Hello,

We run travelling courses on distributed robots and build our own teaching equipment. We now want a set of small robot cubes that join up by themselves on a shaken tray, pass messages to one another, and let go when the wanted figure doesn't need them. Figures are one cube high. A set is eleven working cubes, the opened-up insides of a twelfth, and one loose joining unit for the class to handle. We need eight sets a year.

Each cube should be under 14 mm over everything that sticks out, and under 5 g. A joint must hold 3.2 N pulled straight apart, and stay shut with the power off, because we pass finished figures round. A loose cube should be drawn in from 2 mm away, whichever of its four sides comes first.

Sessions last two hours, with no stop for charging, in rooms of up to 30 °C. Each room has a 20 V bench supply limited to 0.5 A, and eleven idle cubes may take 3.3 W. Our tray has spring pins with 0.5 mm tips that rise 0.5 mm above its floor. A clamp holds one cube down on them. The pins fit holes on a 1.27 mm grid, and you choose the holes. Trainees will set a cube on the pins turned the wrong way round, and that must do no harm. We do our own repairs, so a cube must open again.

We can spend €2,500 a set, and €3,000 in all on special tooling. Our workshop saws, turns, mills, welds, prints, cuts sheet and makes rigid circuit boards. Regular suppliers do castings, mouldings, forgings, plating, special boards and electronics.

Regards

## Design

Eleven cubes at the 5 g limit weigh 0.54 N, so 3.2 N is ample for a straight row hung by its end cube. The hard demand is to hold with no power, on four sides, in a 14 mm cube.

**Holding with the power off**

A plain electromagnet lets go when the supply is switched off, so it is out. A motor-driven hook would hold, but the smallest geared motors weigh about 1 g each. Four take 4 of my 5 g before there is a body, and a set needs 44 of them.

I choose an electropermanent magnet. Two rods lie side by side between two steel poles, with one coil round both. One rod is neodymium, the other alnico 5. A pulse reverses only the alnico. With the rods parallel, the flux leaves through the poles and holds; with them opposed, it circles inside. Nothing moves, and both states last without current.

Both rods are stock 1/16 x 1/8 in pieces, 1.587 x 3.175 mm. At about 1.25 T they give 2 x 1.98 mm² x 1.25 T = 4.9 T·mm². Each pole face is 1.27 x 3.175 mm less its corners, 3.96 mm². For 3.2 N over two faces the field must be √(2 x 4π·10⁻⁷ x 3.2 / 7.9·10⁻⁶) = 1.0 T, or 4.0 T·mm². Four-fifths of the flux must therefore cross the joint, which is plausible between lapped faces but needs a test.

The coil has 80 turns. At 5 A it gives 80 x 5 / 3.175 mm = 126 kA/m, against about 50 kA/m to reverse alnico 5. The neodymium grade withstands more than ten times that.

North is on the right of every side, seen from outside, so any two upright sides attract. The poles stand 0.25 mm proud of the wall, so steel meets steel first. Cubes then sit 12.5 mm apart, centre to centre.

**Feeding eleven cubes from one**

At the 14 mm limit the middle of a cube might take a 9 x 6 x 6 mm cell. At 0.3 Wh/cm³ that is 0.1 Wh. The processor and its light take 12 mA, or 0.044 W at 3.7 V, so it lasts about two hours with nothing to spare, and the latches' pulses would still need a step-up converter. I drop it, and power passes from cube to cube through the poles. A north pole always touches a south, so polarity alternates along a row, and a Schottky bridge in each cube puts it right.

The pulse can't come from a 0.5 A supply. A 100 µF tantalum capacitor gives it. With 2.5 Ω of coil and about 0.8 Ω of switches and tracks, the peak is 19.2 / 3.3 = 5.8 A. After 300 µs some 7.7 V is left, enough for the 5 V regulator. A 22 Ω resettable fuse holds the docking inrush below 19.5 / 22 = 0.89 A and refills the capacitor in about 5 x 22 Ω x 100 µF = 11 ms. It switches at 110 °C, because I expect it to reach about 85 °C in a packed block.

Each coil has its own half-bridge, and a fifth serves the common end. Touching magnets also act as a transformer for data, so I need no contacts for that. I estimate 0.5 to 0.8 V of signal against a 0.33 V threshold.

**Wiring that folds into a box**

Six small boards would need wired joints across the cube's edges. I use one two-layer polyimide circuit, 0.127 mm thick, folded round a frame; it is both skin and wiring. A flex house makes it. The twelfth cube's circuit never folds, so the customer's workshop makes that one from the same artwork in FR4, which saves a flex board per set.

The film's least bend is ten thicknesses, R1.27. Folds between panels lie on R1.5 bars. Flaps turn at R1.27 and sit 0.15 mm behind the next panel, which leaves 0.02 mm beyond their own thickness. Nineteen nubs, 0.6 mm across at the bar, locate the film's 0.7 mm holes and are soldered there.

The frame must take solder, so plastic is out. Milling it would mean reaching nubs that stand at 45° on eleven of the twelve bars. For 96 frames a year I have it investment cast in CC754S brass. The bars are about 1.2 mm through and square at the back, so that the wax die draws out through the windows. The twelfth bar has no nub and takes the gate, which is milled off.

Bare film would flex under the magnets, so each panel has a 9 mm square stiffener outside, 0.254 mm thick. PPSU insulates, softens only near 220 °C, and is laser cut, so three patterns need no tooling. Film and stiffener make a 0.381 mm wall on an 11.238 mm frame: 12.0 mm.

The poles are mild steel. At 1.0 T it is well short of saturation, so I don't pay for magnetic iron. With 784 poles a year, each is milled on the end of an upright bar and sawn off, then tumbled and tinned. Both faces of a glued core are lapped together, with 0.02 mm allowed for it.

The capacitor stands upright in the middle, 1.3 mm clear of the nearest coils, held at its ends by two tabs of the circuit. Where a neck of film folds in on side 4, the chips stand 0.6 mm off the middle, which leaves 0.2 mm. The only loose wires are the coils' leads.

Eight pads underneath take power and programming. None lies a quarter or half turn from another. Under a turned cube, a pin's axis is at least 1.27 mm from any window's centre. With 1 mm windows and 0.5 mm tips, that leaves 0.52 mm of bare stiffener between them.

**Putting it together, and opening it**

Rods and poles are glued, lapped and wound. Stiffeners are bonded to the flat circuit, chips reflowed, and the magnets soldered in a jig that sets pole height. The solder is tin-bismuth, which melts at 139 °C; the neodymium rods bear 150 °C. The frame goes on panel 2, and side 1, bottom and top fold up. The capacitor slides in through side 3 and is soldered while sides 3 and 4 are open. Those close, and the nubs are soldered last. The flaps' tongues are only tucked in, so unsoldering the nubs opens the cube.

**Against the email**

- Contents: met. Eleven closed cubes, a flat fitted circuit with a bare frame and capacitor, and one spare magnet. A carrying board is added.
- Eight sets a year: met; no process here needs a larger batch.
- Under 14 mm: met, 12.5 mm over the poles and 12.0 mm high.
- Under 5 g: met, about 4 g. Frame 1.1, capacitor 0.65, poles 0.5, pole solder 0.5 and rods 0.4 g are most of it.
- 3.2 N: to be tested. The pull presses the solder's ring onto the film. In the stiffener, 1.6 N x 1.9 mm over (9 - 3.5) x 0.254² / 6 mm³ is 51 MPa, against about 70 MPa at yield.
- Shut without power: met by the magnets for a figure lying flat, as on its carrying board, or a straight row hung by its end; missed for a long row held level by one end, as worked below.
- Drawn in from 2 mm: to be tested; I expect 2.5 mm.
- Any side first: met for upright cubes. One lying upside down is repelled if both magnets are on, so all must be set out with the top's single hole upward.
- Joining, messages and letting go: to be tested on a shaken tray.
- Two hours without charging: met, as there is no battery.
- 20 V, 0.5 A, 3.3 W: 11 x 15 mA x 20 V = 3.3 W on the linear regulator, with no margin, to be measured. Docking briefly asks for more than 0.5 A; the line sags, and each cube runs on its own capacitor.
- Pins: met, on the 1.27 mm grid. The window takes up 0.25 of their 0.5 mm rise. The tray's clamp is needed, since a cube weighs only 0.04 N.
- Wrong way round: met for an upright cube set down a quarter or half turn out. On its side or upside down, to be tested: a pin can then touch a pole, or the edge of the top's 0.8 mm hole.
- 30 °C rooms: missed. A cube walled in on four sides sheds 0.3 W mainly through top and bottom, so blocks must cool before anyone handles them. A hot block will be picked up all the same, and the linear regulator alone burns off 12 mA x (19.2 - 5) V = 0.17 W, so a step-down converter must replace it before release, though room for its inductor must still be found on the top panel, and its ripple may disturb the data. The model below still has the linear regulator. A packed block's surface must then prove safe to touch in a 30 °C room.
- Opens for repair: met, with a soldering iron.
- Cost of a set, and of tooling: not costed, so neither €2,500 nor €3,000 is shown to be kept. Quotes for the wax die, castings, flex boards and electronics, and the hours for 49 magnets a set, are needed first. Mild steel poles, laser-cut stiffeners and the FR4 display circuit serve it.

Three more weak spots remain. Held level by one end, a row bends open beyond about four free cubes: five weigh 0.2 N at 31 mm, 6.1 N·mm, and the joint resists 3.2 x 1.59 = 5.1. Each set therefore includes a stiff carrying board, so that figures go round lying flat. That avoids the miss but doesn't cure it: the customer has still to say whether passing figures on a board will do. If not, the sides need a catch that resists bending. A row of eleven is 11 x 12.5 = 138 mm long, and no figure of eleven is more than six cubes, 75 mm, across its narrower way, so the board is 150 x 90 mm. The workshop saws it from bare 1.6 mm FR4. Held by one end with eleven cubes on it, it droops about 0.5 mm. The lapped faces are bare steel and need wiping to stay good contacts. Mild steel may also leave more pull in the "off" state than a purer iron would. That pull must be measured before release, and the poles changed to pure iron if it keeps cubes from letting go.

design.py (build123d, millimetres) builds the pieces and their assembly, and ends with product, the parts list, where each made piece names the folder of its shop programs. Its other words: bodies: what moves as one, the first standing still; joins: how the copies of a body hold; joints: a tree, each at 0 in the pose drawn; flexible: thin and springy; stops: copies that meet at the end of a range; cables: drawn only; order: each copy with the way it comes from, and how far; show: about six seconds of the product at work; beside: lies by the product; yearly: how many are made in a year; spec: the ratings, loads, sizes and flows of such a product.

FILE: design.py
import math

from build123d import *


# The cube and its wall
EDGE = 12
CUBE_GRAMS, VOLTS, CUBE_AMPS, PULL_NEWTONS = 4, 20, 0.015, 3.2
STIFFENER, STIFFENER_T = 9, 0.254
CIRCUIT_T = 0.127
WALL = STIFFENER_T + CIRCUIT_T
SEAT = EDGE / 2 - WALL  # centre of the cube to the component side of the circuit

# Frame
FRAME, FRAME_R = 2 * SEAT, 1.5
LAND = SEAT - FRAME_R  # the frame's faces and the circuit's panels are flat this far from their middles
OPENING, LIP_R = 8.6, 0.4  # bars thick enough to fill, with a square back that lets the die out
CORNER_FROM, LAND_LEG = 3.5, 0.4  # the bars widen into the corners, where each panel lies on four flat three-cornered lands
NUB_ROOT_D, NUB_TIP_D, NUB_H = 0.8, 0.4, 0.25
BEAD_D, BEAD_H = 1.1, 0.35

# The circuit's folds lie on the bars. A flap turns tighter, in a seat on its bar, and so tucks in behind the next panel.
PANEL = 8.4
FLAP_R, FLAP_W, FLAP_LIP = 1.27, 4, 0.15
TONGUE_W, TONGUE_L = 3.4, 0.75
NECK_FROM, TAB = 0.6, 5.6
NUB_HOLE_D, FLAP_NUB = 0.7, 2.2
TOP_HOLE_D, TOP_HOLE_AT = 0.8, (-0.6, 2.75)
# Power and programming pads under the cube, in half steps of a 0.05 in grid. No pad lies a quarter or half turn from
# another: under a cube that is set down turned, every spring pin meets bare stiffener, 0.77 or more from a window
PAD_WINDOW_D, PAD_GRID = 1, 1.27
PAD_STEPS = {"NORTH": (-3, 3), "SOUTH": (3, 5), "RESET": (1, 3), "+5V": (-5, -1),
             "GND": (-1, -1), "MOSI": (1, -3), "MISO": (3, -5), "SCK": (5, -1)}

# Electropermanent magnet
ROD_D, ROD_L = 1.587, 3.175  # under the coil
POLE_W, POLE_H, POLE_L = 1.27, 2.54, 3.175
POLE_PROUD = 0.25
POLE_R = 0.3  # the corners pass the slots' round ends with 0.1 to spare
RELIEF_H, RELIEF_ANGLE = 1.4, 30
COIL_T, COIL_L = 0.27, 3.1
OUTER_TURNS, TURN_GROOVE = 27, 0.01  # of 80 turns in three layers; each is drawn as a closed ring
WIRE_D, LEAD_X, LEAD_Y = 0.08, 1.3, 2.4
LEAD_LEAVES = 25  # degrees round from the coil's underside
FAR_PAD, LEAD_ARCH = (2.3, -2.65), (1.8, -2.3, 1.6)  # on panels 3 and 4 a lead arches over the half-bridge to its pad
SLOT_W, SLOT_L, SLOT_R = 1.6, 3.5, 0.45
PLATED_W, PLATED_L, RING = 1.55, 3.85, 0.15  # the circuit's plated slot for a pole, and its copper ring
BLOB_R, BLOB_L, BLOB_AT = 1.45, 4.3, (2.55, 0.45)
BLOB_FLARE = 55  # solder wets the ring only, and stands clear of the mask round it
LAP = 0.02  # comes off the two pole faces together, once the core is glued

# Reservoir capacitor, EIA 7343-43
CAP_L, CAP_W, CAP_H, CAP_DRAFT = 7.3, 4.3, 4.1, 5
TERMINAL_W, TERMINAL_T, TERMINAL_FOOT = 2.4, 0.12, 1.3

# Carrying board: a figure of eleven cubes is at most eleven long, and six across its narrower way
BOARD_L, BOARD_W, BOARD_T, BOARD_R = 150, 90, 1.6, 5

# The larger parts on the circuit: the body of each, and its panels, places and turns
ROW, SHIFT = 2.89, 0.25  # above and below a coil
ASIDE = 0.6  # where a tongue or neck folds in, the chip stands off to the other side, 0.2 clear of it
CHIPS = {
    "Processor": ((5, 5, 0.9), [("bottom", (0, 0), 0)]),
    "Half-bridge": ((2, 2, 0.65), [*((side, (-SHIFT, -ROW), 0) for side in "12"), *((side, (ASIDE, -ROW), 0) for side in "34"),
                                   ("top", (1.65, -0.4), 270)]),
    "Level shifter": ((2, 2, 0.9), [("1", (-ASIDE, ROW), 180), ("3", (SHIFT, ROW), 180), ("4", (-ASIDE, ROW), 180)]),
    "Dual level shifter": ((2, 2, 0.9), [("top", (1.25, 2.55), 90)]),
    "Regulator": ((2, 2, 0.75), [("top", (-2.3, 2.6), 90)]),
    "Rectifier": ((1.3, 2.9, 1), [("top", (-2.2, -2.5), 0)]),
    "Inrush limiter": ((2, 1.25, 0.9), [("top", (-2.2, -0.1), 0)]),
    "LED": ((1, 0.5, 0.5), [("bottom", (-3.3, -2.7), 270)]),
}

LEVEL = (0, 0)
HEAP = [
    ((-34.5, 6.1, 6), -1, LEVEL),
    ((-27.9, 21.9, 17.97), 53, (-4, 8)),
    ((-36.3, 31.8, 6), -79, LEVEL),
    ((-33.3, 19.4, 6), 194, LEVEL),
    ((-22.1, 30.6, 6), -56, LEVEL),
    ((-26.8, 43.4, 6), 16, LEVEL),
    ((-15.7, 38.6, 18), 50, LEVEL),
    ((-8.2, 32.6, 6), 38, LEVEL),
    ((-14, 45.3, 6), 8, LEVEL),
    ((-2, 48.5, 6), -82, LEVEL),
    ((11.6, 44.5, 6), 73, LEVEL),
]
# The loose parts: x, y and turn
FLAT_CIRCUIT_AT, BARE_FRAME_AT = (3.2, 13.8, -1.2), (19.9, 29.7, 45)
CAPACITOR_AT, SPARE_MAGNET_AT = (28, 22.5, -1), (17.4, -1, -32)
BOARD_AT = (-6, 112)  # square to the tray, behind the heap and clear of the cubes' paths
SPARE_LEADS = [[(16, 4, 4), (15, 8.5, 6), (18, 12, 9)], [(15, 4.5, 4), (13, 6.5, 5), (11.5, 8.5, 6)]]

# The lattice, as the other cubes join it in turn: place, the way that the taking latch faces,
# quarter turns from the root, straight run-in, and how far the cube slides off when it is let go
DOCKING = [
    ((1, 0), (1, 0), 0, 2.5, 0),
    ((0, -1), (0, -1), 1, 2.5, 0),
    ((-1, 0), (-1, 0), 3, 8, 0),
    ((0, 1), (0, 1), 3, 4.3, 0),
    ((-1, 1), (-1, 0), 1, 2.5, 15),
    ((0, 2), (0, 1), 0, 2.5, 0),
    ((1, 1), (0, 1), 0, 8, 0),
    ((1, 2), (0, 1), 0, 4.3, 0),
    ((-1, 2), (-1, 0), 0, 8, 20),
    ((0, 3), (0, 1), 1, 8, 0),
]
SWUNG_BACK = (9, 8)
LIFT = 2

MASK, AMBER, ENAMEL, BLACK = "#1c5c3c plastic", "#d6c45e plastic", "#8e1f14 paint", "black plastic"

POLE_X = (ROD_L + POLE_W) / 2
POLE_TIP = -WALL - POLE_PROUD
POLE_LAND = POLE_W - RELIEF_H * math.tan(math.radians(RELIEF_ANGLE))
ROD_Z = POLE_TIP + POLE_H - ROD_D / 2
LATTICE = EDGE + 2 * POLE_PROUD
CROWN = LAND * math.sqrt(2) + FRAME_R
FLAP_END = SEAT - FLAP_R  # centre of the cube to where a flap's bend ends
# A neck runs on round its bar at FLAP_R, the circuit's least radius, and past the half turn by an angle.
# Its tab bends back by that angle, at the same radius, and so lies flat on the capacitor's end
NECK_DIP = CAP_L / 2 - (FLAP_END - FLAP_R - CIRCUIT_T)
TAB_BEND = math.degrees(math.acos(1 - NECK_DIP / (2 * FLAP_R + CIRCUIT_T)))
NECK_BEND = 90 + TAB_BEND


def allowance(radius, angle=90):
    """Flat length of a turn of the circuit."""
    return math.radians(angle) * (radius + CIRCUIT_T / 2)


PITCH = 2 * LAND + allowance(FRAME_R)
TAB_FROM = allowance(FLAP_R) + allowance(FLAP_R, NECK_BEND)
FLAP_HOLE = (FLAP_R + CIRCUIT_T / 2) * (math.pi / 4 + math.asin((FLAP_END - PANEL / 2) / math.sqrt(2) / (FLAP_R + CIRCUIT_T / 2)))

SIDES = ("1", "2", "3", "4")
# The panels in the cube, z pointing inward, and on the flat circuit
FOLDED = {
    "1": Plane((0, SEAT, 0), (1, 0, 0), (0, -1, 0)).location,
    "2": Plane((SEAT, 0, 0), (0, -1, 0), (-1, 0, 0)).location,
    "3": Plane((0, -SEAT, 0), (-1, 0, 0), (0, 1, 0)).location,
    "4": Plane((-SEAT, 0, 0), (0, 1, 0), (1, 0, 0)).location,
    "top": Plane((0, 0, SEAT), (0, -1, 0), (0, 0, -1)).location,
    "bottom": Plane((0, 0, -SEAT), (0, -1, 0), (0, 0, 1)).location,
}
FLAT = {"1": (-PITCH, 0), "2": (0, 0), "3": (PITCH, 0), "4": (2 * PITCH, 0), "top": (0, PITCH), "bottom": (0, -PITCH)}
# An edge is a panel and the way to it in degrees. Each fold: the panel beyond it, its edge, and its nubs along that edge
FOLDS = {"1": ("2", 180, (-1.4, 1.4)), "3": ("2", 0, (-1.2, 1.2)), "4": ("3", 0, (-1.7, 1.7)),
         "top": ("2", 90, (-2.4, 2.4)), "bottom": ("2", 270, ())}
TONGUES = [("1", 90), ("1", 180), ("1", 270), ("3", 90), ("3", 270), ("4", 0), ("4", 270), ("top", 180), ("bottom", 0)]
NECKS = [("top", 90), ("bottom", 270)]
FLAPS = TONGUES + NECKS
FOLD_EDGES = [fold[:2] for fold in FOLDS.values()] + [("1", 0), ("3", 180), ("4", 180), ("top", 270), ("bottom", 90)]
POLES = [(-POLE_X, 0), (POLE_X, 0)]
COIL_PADS = {side: [FAR_PAD if side in "34" else (LEAD_X, -LEAD_Y), (-LEAD_X if side == "3" else LEAD_X, LEAD_Y)] for side in SIDES}
PADS = [(x * PAD_GRID / 2, y * PAD_GRID / 2) for x, y in PAD_STEPS.values()]


def reach(panel, way):
    """From the middle of a panel to its edge, or to where a fold or flap begins."""
    return LAND if (panel, way) in FOLD_EDGES else PANEL / 2


def flat_edge(panel, way):
    """On the flat circuit: the middle of a panel's edge, x pointing over it."""
    return Pos(*FLAT[panel]) * Rot(Z=way) * Pos(reach(panel, way), 0)


def folded_edge(panel, way):
    """In the cube: the same place on the component side, z pointing inward."""
    return FOLDED[panel] * Rot(Z=way) * Pos(reach(panel, way), 0)


def turned(edge, radius, angle=90):
    """Where the circuit runs on after a turn inward."""
    return edge * Pos(0, 0, radius) * Rot(Y=-angle) * Pos(0, 0, -radius)


def nub_at(panel, way, along):
    """On the crown of a bar, z pointing out."""
    return FOLDED[panel] * Rot(Z=way) * Pos(0, along, SEAT) * Rot(Y=135) * Pos(0, 0, CROWN)


NUBS = [nub_at(p, w, t) for p, w, holes in FOLDS.values() for t in holes] + [nub_at(p, w, FLAP_NUB) for p, w in FLAPS]
FLAT_NUBS = [flat_edge(p, w) * Pos(allowance(FRAME_R) / 2, t) for p, w, holes in FOLDS.values() for t in holes]
FLAT_NUBS += [flat_edge(*flap) * Pos(FLAP_HOLE, FLAP_NUB) for flap in FLAPS]
KNEES = [turned(folded_edge(*neck), FLAP_R) for neck in NECKS]
TAB_ROOTS = [turned(knee, FLAP_R, NECK_BEND) * Pos(0, 0, -CIRCUIT_T) * Rot(X=180) for knee in KNEES]  # on the capacitor's side


def flap_end():
    """A flap beyond its bend: the lip and the tongue."""
    middle = LAND - FLAP_W / 2
    with BuildSketch() as end:
        with Locations((0, LAND)):
            Rectangle(FLAP_LIP, FLAP_W, align=(Align.MIN, Align.MAX))
        with BuildLine():
            arc = SagittaArc((FLAP_LIP, middle + TONGUE_W / 2), (FLAP_LIP, middle - TONGUE_W / 2), TONGUE_L)
            Line(arc @ 1, arc @ 0)
        make_face()
    return end.sketch


def tab_end(neck_l):
    """A capacitor tab, with its neck behind it."""
    with BuildSketch() as end:
        Rectangle(TAB, TAB, align=(Align.MIN, Align.CENTER))
        with Locations((0, NECK_FROM)):
            Rectangle(neck_l, TAB / 2 - NECK_FROM, align=(Align.MAX, Align.MIN))
    return end.sketch


def panel_outline(panel):
    right, top, left, bottom = (reach(panel, way) for way in range(0, 360, 90))
    with BuildSketch() as outline:
        with Locations((-left, -bottom)):
            Rectangle(left + right, bottom + top, align=Align.MIN)
        if panel in SIDES:
            with Locations(*POLES):
                SlotOverall(PLATED_L, PLATED_W, rotation=90, mode=Mode.SUBTRACT)
        elif panel == "top":
            with Locations(TOP_HOLE_AT):
                Circle(TOP_HOLE_D / 2, mode=Mode.SUBTRACT)
    return outline.sketch


def cross():
    """The whole circuit laid flat, seen from the component side."""
    with BuildSketch() as flat:
        for panel, at in FLAT.items():
            add(Pos(*at) * panel_outline(panel))
        with Locations(*(flat_edge(panel, way) for panel, way, _ in FOLDS.values())):
            Rectangle(allowance(FRAME_R), 2 * LAND, align=(Align.MIN, Align.CENTER))
        with Locations(*(flat_edge(*flap) * Pos(0, LAND) for flap in FLAPS)):
            Rectangle(allowance(FLAP_R), FLAP_W, align=(Align.MIN, Align.MAX))
        for flap in TONGUES:
            add(flat_edge(*flap) * Pos(allowance(FLAP_R), 0) * flap_end())
        for neck in NECKS:
            add(flat_edge(*neck) * Pos(TAB_FROM, 0) * tab_end(TAB_FROM - allowance(FLAP_R)))
        with Locations(*FLAT_NUBS):
            Circle(NUB_HOLE_D / 2, mode=Mode.SUBTRACT)
    return flat.sketch


def make_flat_circuit():
    with BuildPart() as circuit:
        extrude(cross(), CIRCUIT_T, dir=(0, 0, 1))
    return circuit.part


def bend(edge, radius, start, end, thickness=CIRCUIT_T, angle=90):
    """A turn inward from an edge, between two places along it."""
    with BuildPart() as turn:
        with BuildSketch(edge * Plane.YZ.location):
            with Locations((start, -thickness)):
                Rectangle(end - start, thickness, align=Align.MIN)
        revolve(axis=Axis((0, 0, radius), (0, -1, 0)).located(edge), revolution_arc=angle)
    return turn.part


def make_folded_circuit():
    """The same circuit, in one piece, wrapped round the frame."""
    flats = [(at, panel_outline(panel)) for panel, at in FOLDED.items()]
    flats += [(turned(folded_edge(*flap), FLAP_R), flap_end()) for flap in TONGUES]
    tab = Rectangle(TAB - allowance(FLAP_R, TAB_BEND), TAB, align=(Align.MIN, Align.CENTER))
    flats += [(turned(root, FLAP_R, TAB_BEND), tab) for root in TAB_ROOTS]
    with BuildPart() as circuit:
        for at, outline in flats:
            extrude(at * outline, CIRCUIT_T, dir=-Plane(at).z_dir)
        add([bend(folded_edge(panel, way), FRAME_R, -LAND, LAND) for panel, way, _ in FOLDS.values()])
        add([bend(folded_edge(*flap), FLAP_R, LAND - FLAP_W, LAND) for flap in FLAPS])
        add([bend(knee, FLAP_R, NECK_FROM, TAB / 2, angle=NECK_BEND) for knee in KNEES])
        add([bend(root, FLAP_R, -TAB / 2, TAB / 2, angle=TAB_BEND) for root in TAB_ROOTS])
        with Locations(*NUBS):
            Cylinder(NUB_HOLE_D / 2, 2 * NUB_H, mode=Mode.SUBTRACT)
    return circuit.part


def make_chip(name):
    """A package's body; a level shifter's is its envelope over the leads"""
    with BuildPart() as chip:
        Box(*CHIPS[name][0], align=(Align.CENTER, Align.CENTER, Align.MIN))
    return chip.part


def make_side_stiffener():
    with BuildPart() as stiffener:
        with BuildSketch():
            Rectangle(STIFFENER, STIFFENER)
            with Locations(*POLES):
                RectangleRounded(SLOT_W, SLOT_L, SLOT_R, mode=Mode.SUBTRACT)
        extrude(amount=STIFFENER_T)
    return stiffener.part


def make_top_stiffener():
    with BuildPart() as stiffener:
        with BuildSketch():
            Rectangle(STIFFENER, STIFFENER)
            with Locations(TOP_HOLE_AT):
                Circle(TOP_HOLE_D / 2, mode=Mode.SUBTRACT)
        extrude(amount=STIFFENER_T)
    return stiffener.part


def make_bottom_stiffener():
    with BuildPart() as stiffener:
        with BuildSketch():
            Rectangle(STIFFENER, STIFFENER)
            with Locations(*PADS):
                Circle(PAD_WINDOW_D / 2, mode=Mode.SUBTRACT)
        extrude(amount=STIFFENER_T)
    return stiffener.part


def make_frame():
    """Eight corners, twelve bars between them, the flaps' seats and the nubs."""
    with BuildPart() as frame:
        Box(FRAME, FRAME, FRAME)
        fillet(frame.edges(), FRAME_R)
        for plane in (Plane.XY, Plane.XZ, Plane.YZ):
            with BuildSketch(plane):
                RegularPolygon(2 * LAND - LAND_LEG, 4)
                for turn in (0, 90):
                    Rectangle(2 * FRAME, 2 * CORNER_FROM, rotation=turn)
            extrude(amount=FRAME, both=True, mode=Mode.SUBTRACT)
        for plane in (Plane.XY, Plane.XZ, Plane.YZ):
            with BuildSketch(plane) as bars:
                RectangleRounded(FRAME, FRAME, FRAME_R)
                for turn in (0, 90):
                    Rectangle(2 * FRAME, OPENING, rotation=turn, mode=Mode.SUBTRACT)
                fillet([corner for corner in bars.vertices() if max(abs(corner.X), abs(corner.Y)) > SEAT - LIP_R], LIP_R)
            extrude(amount=LAND, both=True)
        for flap in FLAPS:
            add(bend(folded_edge(*flap), FLAP_R, LAND - FLAP_W, LAND, WALL), mode=Mode.SUBTRACT)
            end = turned(folded_edge(*flap), FLAP_R)
            extrude(end * flap_end(), WALL, dir=-Plane(end).z_dir, mode=Mode.SUBTRACT)
        with Locations(*NUBS):
            Cone(NUB_ROOT_D / 2, NUB_TIP_D / 2, 2 * NUB_H)
    return frame.part


def make_nub_solder():
    """A bead that wets the nub, the plated hole round it and that hole's ring."""
    with BuildPart() as bead:
        with Locations((0, 0, CIRCUIT_T + BEAD_H - BEAD_D / 2)):
            Sphere(BEAD_D / 2)
        with BuildSketch(Plane.XZ):
            with Locations((0, -FRAME_R)):
                Circle(FRAME_R + CIRCUIT_T)
        extrude(amount=BEAD_D, both=True, mode=Mode.SUBTRACT)
        Cylinder(NUB_HOLE_D / 2, CIRCUIT_T, align=(Align.CENTER, Align.CENTER, Align.MIN))
        Cone(NUB_ROOT_D / 2, NUB_TIP_D / 2, 2 * NUB_H, mode=Mode.SUBTRACT)
    return bead.part


def make_pole():
    with BuildPart() as pole:
        with BuildSketch():
            RectangleRounded(POLE_W, POLE_L, POLE_R)
        extrude(amount=POLE_H)
        relief = Pos(POLE_W / 2, 0, POLE_H - RELIEF_H) * Rot(Y=90 - RELIEF_ANGLE)
        split(bisect_by=Plane(relief), keep=Keep.BOTTOM)
    return pole.part


POLE_AT = Pos(POLE_X, 0, POLE_TIP)


def make_pole_solder():
    pole = POLE_AT * make_pole()
    with BuildPart() as blob:
        with BuildSketch(Plane.XY.offset(BLOB_AT[1])):
            with Locations((BLOB_AT[0], 0)):
                Ellipse(BLOB_R, BLOB_L / 2)
                Rectangle(BLOB_L, BLOB_L, align=(Align.MIN, Align.CENTER), mode=Mode.INTERSECT)
        revolve(axis=Axis((BLOB_AT[0], 0, BLOB_AT[1]), (0, 1, 0)))
        with BuildSketch():
            with Locations((POLE_X, 0)):
                SlotOverall(PLATED_L + 2 * RING, PLATED_W + 2 * RING, rotation=90)
        extrude(amount=POLE_H, taper=-BLOB_FLARE, mode=Mode.INTERSECT)
        split(bisect_by=Plane.YZ.offset(ROD_L / 2 + POLE_LAND / 2))
        add(pole, mode=Mode.SUBTRACT)
    return blob.part


def make_rod():
    with BuildPart() as rod:
        Cylinder(ROD_D / 2, ROD_L, rotation=(0, 90, 0))
    return rod.part


def make_coil():
    pitch = COIL_L / OUTER_TURNS
    with BuildPart() as turn:
        with BuildSketch(Plane.YZ):
            SlotCenterToCenter(ROD_D, ROD_D + 2 * COIL_T)
        extrude(amount=pitch / 2, both=True, taper=math.degrees(math.atan(2 * TURN_GROOVE / pitch)))
    with BuildPart() as coil:
        with GridLocations(pitch, 0, OUTER_TURNS, 1):
            add(turn.part)
        with BuildSketch(Plane.YZ):
            SlotCenterToCenter(ROD_D, ROD_D)
        extrude(amount=COIL_L, both=True, mode=Mode.SUBTRACT)
    return coil.part


def make_capacitor():
    with BuildPart() as capacitor:
        with BuildSketch():
            Rectangle(CAP_L - 2 * TERMINAL_T, CAP_W)
        extrude(amount=CAP_H / 2, both=True, taper=CAP_DRAFT)
        for end in (0, 180):
            with Locations(Rot(Z=end) * Pos(CAP_L / 2, 0, -CAP_H / 2)):
                Box(TERMINAL_FOOT, TERMINAL_W, CAP_H / 2, align=(Align.MAX, Align.CENTER, Align.MIN))
    return capacitor.part


def make_carrying_board():
    with BuildPart() as board:
        with BuildSketch():
            RectangleRounded(BOARD_L, BOARD_W, BOARD_R)
        extrude(amount=BOARD_T)
    return board.part


cubes = [Pos(*centre) * Rot(*lean, 0) * Rot(Z=turn) for centre, turn, lean in HEAP]
flat_circuit_at = Pos(*FLAT_CIRCUIT_AT[:2], -POLE_TIP) * Rot(Z=FLAT_CIRCUIT_AT[2])
panels = {name: [cube * FOLDED[name] for cube in cubes] + [flat_circuit_at * Pos(*FLAT[name])] for name in FOLDED}
sides = [panels[side][n] for n in range(len(cubes) + 1) for side in SIDES]
magnets = sides + [Pos(*SPARE_MAGNET_AT[:2], -POLE_TIP) * Rot(Z=SPARE_MAGNET_AT[2])]
frames = cubes + [Pos(*BARE_FRAME_AT[:2], SEAT) * Rot(Z=BARE_FRAME_AT[2]) * Rot(Y=180)]
capacitors = [cube * Rot(Y=90) for cube in cubes] + [Pos(*CAPACITOR_AT[:2], CAP_H / 2) * Rot(Z=CAPACITOR_AT[2])]

chips = {name: [panels[panel][n] * Pos(*at) * Rot(Z=turn) for n in range(len(cubes) + 1) for panel, at, turn in places]
         for name, (_, places) in CHIPS.items()}

if __name__ == "__main__":
    frame, circuit, capacitor, bead = make_frame(), make_folded_circuit(), make_capacitor(), make_nub_solder()
    side_stiffener, top_stiffener, bottom_stiffener = make_side_stiffener(), make_top_stiffener(), make_bottom_stiffener()
    pole, rod, coil, blob = make_pole(), make_rod(), make_coil(), make_pole_solder()
    chip = {name: make_chip(name) for name in CHIPS}
    both_ends, under_wall = (Rot(Z=180), Rot(Z=0)), Pos(0, 0, -WALL)
    assembly = Compound(children=[
        *[at * frame for at in frames],  # Frame
        *[at * circuit for at in cubes],  # Folded circuit
        flat_circuit_at * Pos(0, 0, -CIRCUIT_T) * make_flat_circuit(),  # Flat circuit-1
        *[at * under_wall * side_stiffener for at in sides],  # Side stiffener
        *[at * under_wall * top_stiffener for at in panels["top"]],  # Top stiffener
        *[at * under_wall * bottom_stiffener for at in panels["bottom"]],  # Bottom stiffener
        *[at * end * POLE_AT * pole for at in magnets for end in both_ends],  # Pole
        *[at * Pos(0, ROD_D / 2, ROD_Z) * rod for at in magnets],  # Neodymium rod
        *[at * Pos(0, -ROD_D / 2, ROD_Z) * rod for at in magnets],  # Alnico rod
        *[at * Pos(0, 0, ROD_Z) * coil for at in magnets],  # Coil
        *[at * end * blob for at in sides for end in both_ends],  # Pole solder
        *[at * nub * bead for at in cubes for nub in NUBS],  # Nub solder
        *[at * capacitor for at in capacitors],  # Capacitor
        *[at * chip["Processor"] for at in chips["Processor"]],  # Processor
        *[at * chip["Half-bridge"] for at in chips["Half-bridge"]],  # Half-bridge
        *[at * chip["Level shifter"] for at in chips["Level shifter"]],  # Level shifter
        *[at * chip["Dual level shifter"] for at in chips["Dual level shifter"]],  # Dual level shifter
        *[at * chip["Regulator"] for at in chips["Regulator"]],  # Regulator
        *[at * chip["Rectifier"] for at in chips["Rectifier"]],  # Rectifier
        *[at * chip["Inrush limiter"] for at in chips["Inrush limiter"]],  # Inrush limiter
        *[at * chip["LED"] for at in chips["LED"]],  # LED
        Pos(*BOARD_AT) * make_carrying_board(),  # Carrying board-1
    ])


# What is joined to what, and in which order

UP = [0, 0, 1]
joins, order, bodies = [], [], {}


def copies(piece, n, each=1):
    """The copies of a piece that belong to cube or magnet n, counted from 0."""
    return [f"{piece}-{n * each + k + 1}" for k in range(each)]


def listed(vector):
    return [round(value, 4) for value in vector]


def put(names, way, travel):
    return {"put": names, "from": listed(way), "travel": travel}


def stiffener_of(n, panel):
    if panel in SIDES:
        return copies("Side stiffener", n, len(SIDES))[SIDES.index(panel)]
    return f"{panel.capitalize()} stiffener-{n + 1}"


def build_magnet(m):
    """Rods glued between the poles, and the coil wound on that core.

    The poles stand face down on the flat floor of a slotted jig while the epoxy cures. Then both faces are lapped
    together, to one plane within 0.005.
    """
    poles, rods, coil = copies("Pole", m, 2), copies("Neodymium rod", m) + copies("Alnico rod", m), copies("Coil", m)
    joins.extend([pole, rod, "glue"] for pole in poles for rod in rods)
    joins.extend([*coil, rod, "tie"] for rod in rods)
    steps = [put([piece], Plane(magnets[m]).x_dir, 5) for piece in rods + poles[1:]]
    order.append({"group": f"magnet {m + 1}", "steps": [{"put": poles[:1]}, *steps, {"put": coil, "in_place": "wound"}]})
    return poles + rods + coil


def fit_out(n, circuit, panel):
    """What goes on one panel while the circuit lies flat, and the steps: stiffener bonded, chips reflowed, magnet soldered.

    For that last, the stiffener lies on a flat jig. Two pockets there, POLE_PROUD deep, centre the poles in their slots,
    and their floor sets both pole faces parallel to the wall, with the coil clear of the circuit.
    """
    stiffener, inward = stiffener_of(n, panel), Plane(panels[panel][n]).z_dir
    reflowed = [chip for name, (_, places) in CHIPS.items()
                for chip, place in zip(copies(name, n, len(places)), places) if place[0] == panel]
    joins.extend([[stiffener, circuit, "glue"], *([chip, circuit, "solder"] for chip in reflowed)])
    parts, steps = [stiffener, *reflowed], [put([stiffener], -inward, 3), put(reflowed, inward, EDGE)]
    if panel in SIDES:
        m = n * len(SIDES) + SIDES.index(panel)
        blobs = copies("Pole solder", m, 2)
        for pole, blob in zip(copies("Pole", m, 2), blobs):
            joins.extend([[pole, blob, "solder"], [blob, circuit, "solder"]])
        parts += build_magnet(m) + blobs
        steps += [put([f"@magnet {m + 1}"], inward, EDGE), put(blobs, inward, EDGE)]
    return parts, steps


def fold_up(n, panel):
    """The step in which a panel, with all that it carries, turns up from the flat about its fold and onto its lands."""
    half = allowance(FRAME_R) / 2
    pivot = Plane(cubes[n] * folded_edge(*FOLDS[panel][:2]) * Pos(half, 0, FRAME_R - half))
    return {**put([f"@face {panel} of cube {n + 1}"], pivot.x_dir, 5),
            "turn": {"at": listed(pivot.origin), "axis": listed(pivot.y_dir), "angle": 90}}


def build_cube(n):
    """The frame is set on panel 2 of the fitted-out circuit, and the other panels are folded up round it.

    The capacitor slides in through face 3, beside the necks, and is soldered to the tabs while faces 3 and 4 are still open.
    The nubs are soldered last, in their plated holes.
    The tongues are only tucked in, so the cube opens for repair once its nubs are unsoldered.
    """
    frame, circuit, capacitor = (f"{piece}-{n + 1}" for piece in ("Frame", "Folded circuit", "Capacitor"))
    beads, inward = copies("Nub solder", n, len(NUBS)), Plane(panels["2"][n]).z_dir
    body, base = fit_out(n, circuit, "2")
    # Each of the other faces is listed as a group: it is built on its own panel of the same circuit, and stays on it
    for panel in FOLDS:
        parts, steps = fit_out(n, circuit, panel)
        order.append({"group": f"face {panel} of cube {n + 1}", "steps": steps})
        body += parts
    joins.extend([[capacitor, circuit, "solder"], *([bead, piece, "solder"] for bead in beads for piece in (frame, circuit))])
    order.append({"group": f"cube {n + 1}", "steps": [
        {"put": [circuit]}, *base, put([frame], inward, EDGE), *(fold_up(n, panel) for panel in ("1", "bottom", "top")),
        put([capacitor], -Plane(panels["3"][n]).z_dir, EDGE), fold_up(n, "3"), fold_up(n, "4"), {"put": beads, "in_place": "poured"}]})
    bodies[f"cube {n + 1}"] = [frame, circuit, capacitor, *beads, *body]


def build_loose_parts(n):
    """The parts of the cube that is not yet folded, the spare magnet and the carrying board."""
    circuit, singles = "Flat circuit-1", copies("Frame", n) + copies("Capacitor", n) + copies("Carrying board", 0)
    parts, steps = zip(*(fit_out(n, circuit, panel) for panel in FOLDED))
    spare = build_magnet(len(magnets) - 1)
    order.append({"group": "unfolded cube", "steps": sum(steps, [{"put": [circuit]}])})
    order.extend(put(names, UP, 30) for names in (["@unfolded cube"], [f"@magnet {len(magnets)}"], singles))
    return sum(parts, [circuit, *spare, *singles])


for n in range(len(cubes)):
    build_cube(n)
order.extend(put([f"@cube {n + 1}"], UP, 30) for n in sorted(range(len(cubes)), key=lambda n: cubes[n].position.Z))
loose_parts = build_loose_parts(len(cubes))


# Nothing in a cube is driven. The shaken tray or a hand brings a loose cube before a latch that is on; the latch draws it
# in over the last 2.5 mm (4.3 with both magnets on) and holds it, pole on pole, until a reverse pulse lets it go.
# A loose cube is free on the tray, and has no pivot or guide. Each joint is one path that it may take, and is listed on
# cube 1, which stands still; the latch and its stop belong to the cube in the joint's name

joints, stops, swung, latched, released = [], [], [], [], {}
lattice, places = [cubes[0]], [(0, 0)]


def pole_at(n, point):
    """The pole of cube n that lies nearest a point, once the cube stands in the lattice."""
    tips = [lattice[n] * FOLDED[side] * Pos(*at, POLE_TIP) for side in SIDES for at in POLES]
    return min(zip(tips, copies("Pole", n, len(tips))), key=lambda tip: (tip[0].position - point).length)[1]


for n, (place, facing, quarters, run_in, let_go) in enumerate(DOCKING, 1):
    host = places.index((place[0] - facing[0], place[1] - facing[1]))
    places.append(place)
    lattice.append(cubes[0] * Pos(Vector(place) * LATTICE) * Rot(Z=90 * quarters))
    start, end = Plane(cubes[n]), Plane(lattice[n])
    outward = (cubes[0] * Pos(*facing)).position - cubes[0].position
    about = (end.x_dir - start.x_dir).cross(end.y_dir - start.y_dir).normalized()
    swing = round(about.cross(start.x_dir).get_signed_angle(about.cross(end.x_dir), about), 3)
    chord = end.origin + outward * run_in - start.origin
    drop = Vector(UP) * chord.dot(about) / about.Z
    chord, run = chord - drop, drop - outward * run_in
    pivot = start.origin + chord / 2 + about.cross(chord) / (2 * math.tan(math.radians(swing / 2)))
    face = max(SIDES, key=lambda side: -Plane(lattice[host] * FOLDED[side]).z_dir.dot(outward))
    name, lift = f"latch {face} of cube {host + 1}", 0 if HEAP[n][2] == LEVEL else LIFT
    swung.append({f"{name}.turn": swing, f"{name}.slide": -lift})
    joints.append({
        "name": name, "type": "turn-slide", "on": "cube 1", "moves": f"cube {n + 1}", "loose": True,
        "at": listed(pivot), "axis": listed(run.normalized()), "about": listed(about),
        "range": {"turn": sorted((0, swing)), "slide": [min(-lift, run.length - let_go), run.length]},
        "after": {**{joint: value for state in latched for joint, value in state.items()}, **swung[-1]},
    })
    latched.append({f"{name}.turn": swing, f"{name}.slide": run.length})
    contact = end.origin - outward * LATTICE / 2 + outward.cross(Vector(UP)) * POLE_X
    stops.append({"joint": f"{name}.slide", "at": run.length, "between": [pole_at(n, contact), pole_at(host, contact)]})
    if let_go:
        released[f"{name}.slide"] = run.length - let_go

show = [{"move": {f"{joints[0]['name']}.slide": -LIFT}, "seconds": 0.2}]
show += [{"move": {**drawn_in, **swinging}, "seconds": 0.4} for drawn_in, swinging in zip([{}] + latched, swung + [{}])]
show += [{"light": True, "seconds": 0.4}, {"move": released, "seconds": 0.5}]
for cube in SWUNG_BACK:
    show += [{"move": {joint: 0}, "seconds": 0.25} for joint in reversed(swung[cube - 2])]


# Supply: a 20 V bench supply, limited to 0.5 A, feeds the root's pads through the tray's spring pins, and the poles pass it
# on from cube to cube; 15 mA a cube. The tray clamps the root on the pins. Supply and tray are left out
# Rails in a cube, all on the one circuit: VBUS, 19.5 V, from the 0.9 A Schottky bridge to a 22 ohm PTC, the cube's fuse;
# behind that VCAP, 19.2 V on the 100 uF reservoir, which gives a 300 us pulse of 5 to 6 A peak; +5V, 12 mA, from the linear
# regulator on VCAP to the processor and the LED, which shows at the open corners. While a neighbour's recharge draws the
# bus down, for 2 ms, the regulator lives on the cube's own reservoir.
# Latches 1 to 4: each coil hangs by its two leads between its own half-bridge and the common one, both on VCAP.
# A level shifter drives each high side through a divider, with 9.5 V.
# The same coil sends and takes the data, which a capacitor passes to the processor's comparator; a divider sets that to 0.33 V.
# A latch holds without power, so there is no brake, and no encoder, fan or stop button.

def cable(body, d, finish, places):
    """A cable through places whose x axes point along it."""
    return {"d": d, "finish": finish, "through": [[body, listed(at.position), listed(Plane(at).x_dir)] for at in places]}


def coil_lead(x, y):
    """Both leads come out from under the coil. So wound, current from the common pad, the upper one, turns the latch on,
    and a neighbour's data pulse drives that pad positive.
    """
    outward, skin = Rot(Z=math.copysign(90, y)), Pos(0, 0, -ROD_D / 2 - COIL_T - WIRE_D / 2)
    rod_axis = Pos(math.copysign(LEAD_X, x), 0) * outward * Pos(ROD_D / 2, 0, ROD_Z)
    if (x, y) == FAR_PAD:
        aslant = outward * Rot(Z=55)
        return [rod_axis * Rot(Y=-90) * skin, Pos(LEAD_ARCH) * aslant, Pos(x, y, WIRE_D / 2) * aslant * Rot(Y=80)]
    return [rod_axis * Rot(Y=-LEAD_LEAVES) * skin, Pos(x, y, WIRE_D / 2) * outward * Rot(Y=20)]


cables = []
for side in SIDES:
    for n, panel_at in enumerate(panels[side]):
        body = f"cube {n + 1}" if n < len(cubes) else "cube 1"
        cables += [cable(body, WIRE_D, ENAMEL, [panel_at * at for at in coil_lead(*pad)]) for pad in COIL_PADS[side]]
for x, way in zip((-LEAD_X, -LEAD_X / 2), SPARE_LEADS):
    points = [(magnets[-1] * Pos(x, ROD_D / 2, ROD_Z + ROD_D / 2 + COIL_T + WIRE_D / 2)).position, *map(Vector, way)]
    headings = [b - a for a, b in zip(points[:1] + points, points[1:] + points[-1:])]
    through = [["cube 1", listed(point), listed(heading.normalized())] for point, heading in zip(points, headings)]
    cables.append({"d": WIRE_D, "finish": ENAMEL, "through": through})

product = {
    "name": "Robot Pebbles, self-assembling 12 mm cubes",
    "yearly": 8,
    "pieces": {
        "Frame": {"folder": "frame", "material": "brass CC754S", "finish": "brass"},
        # The circuit is polyimide flex with rolled copper. The shop's board machine has only FR4 and folds nothing, so it makes
        # the flat one, and a flex house etches those that are folded from the same artwork
        "Flat circuit": {"folder": "flat_circuit", "material": "FR4", "finish": MASK, "flexible": True},
        # Its 0201 and 0402 resistors and capacitors come fitted and aren't drawn
        "Folded circuit": {"bought": "flexible circuit board, two layers on polyimide, 0.127 thick, with plated holes and coverlay",
                           "material": "polyimide", "finish": MASK, "flexible": True, "grams": 0.17},
        **{f"{face} stiffener": {"folder": f"{face.lower()}_stiffener", "material": "PPSU", "finish": AMBER}
           for face in ("Side", "Top", "Bottom")},
        "Pole": {"folder": "pole", "material": "mild steel S235", "finish": "steel"},  # under 3 um of tin, but for the lapped face
        "Neodymium rod": {"bought": "NdFeB N40SH rod magnet 1/16 x 1/8 in, parylene coated", "finish": "steel", "grams": 0.047},
        "Alnico rod": {"bought": "alnico 5 rod magnet 1/16 x 1/8 in, parylene coated", "finish": "steel", "grams": 0.046},
        "Coil": {"bought": "enamelled copper wire 40 AWG, 80 turns", "material": "copper", "finish": ENAMEL, "grams": 0.034},
        # This solder melts at 139 C, which the neodymium rod (150 C) bears
        "Pole solder": {"bought": "solder Sn42Bi57Ag1", "finish": "tin", "grams": 0.058},
        "Nub solder": {"bought": "solder Sn42Bi57Ag1, fine wire", "finish": "tin", "material": "tin"},
        "Capacitor": {"bought": "tantalum capacitor 100 uF 25 V, EIA 7343-43", "finish": "#e8b04e plastic", "grams": 0.65},
        "Processor": {"bought": "microcontroller ATmega328P-MU, QFN32 5 x 5", "finish": BLACK, "grams": 0.063},
        "Half-bridge": {"bought": "N and P MOSFET pair 30 V, 12 A pulsed, DFN2020-6", "finish": BLACK, "grams": 0.007},
        "Level shifter": {"bought": "digital transistor DTC143Z, SOT-323", "finish": BLACK, "grams": 0.006},
        "Dual level shifter": {"bought": "digital transistor pair 2 x DTC143Z, SOT-363", "finish": BLACK, "grams": 0.007},
        "Regulator": {"bought": "linear regulator ADP7118, 5 V, LFCSP 2 x 2", "finish": BLACK, "grams": 0.008},
        "Rectifier": {"bought": "Schottky bridge BAS3007A-RPP, 30 V 0.9 A, SOT-143", "finish": BLACK, "grams": 0.009},
        "Inrush limiter": {"bought": "ceramic PTC resettable fuse 22 ohm 30 V, switching at 110 C, 0805", "finish": "#2f8f9d plastic", "grams": 0.012},
        "LED": {"bought": "yellow LED, 0402", "finish": "#f0e2a0 plastic", "grams": 0.001},
        "Carrying board": {"folder": "carrying_board", "material": "FR4", "finish": "#c8c48c plastic"},
    },
    "bodies": bodies, "beside": loose_parts, "joins": joins, "order": order,
    "joints": joints, "stops": stops, "show": show, "cables": cables,
    # The rating is for the eleven closed cubes; the load is one bond's pull, shared by its two poles.
    "spec": {
        "grams": CUBE_GRAMS * len(cubes), "volts": VOLTS, "watts": round(VOLTS * CUBE_AMPS * len(cubes), 1),
        "loads": [{"on": pole, "newtons": PULL_NEWTONS / 2, "way": listed(-Plane(magnets[0]).z_dir)} for pole in copies("Pole", 0, 2)],
    },
}
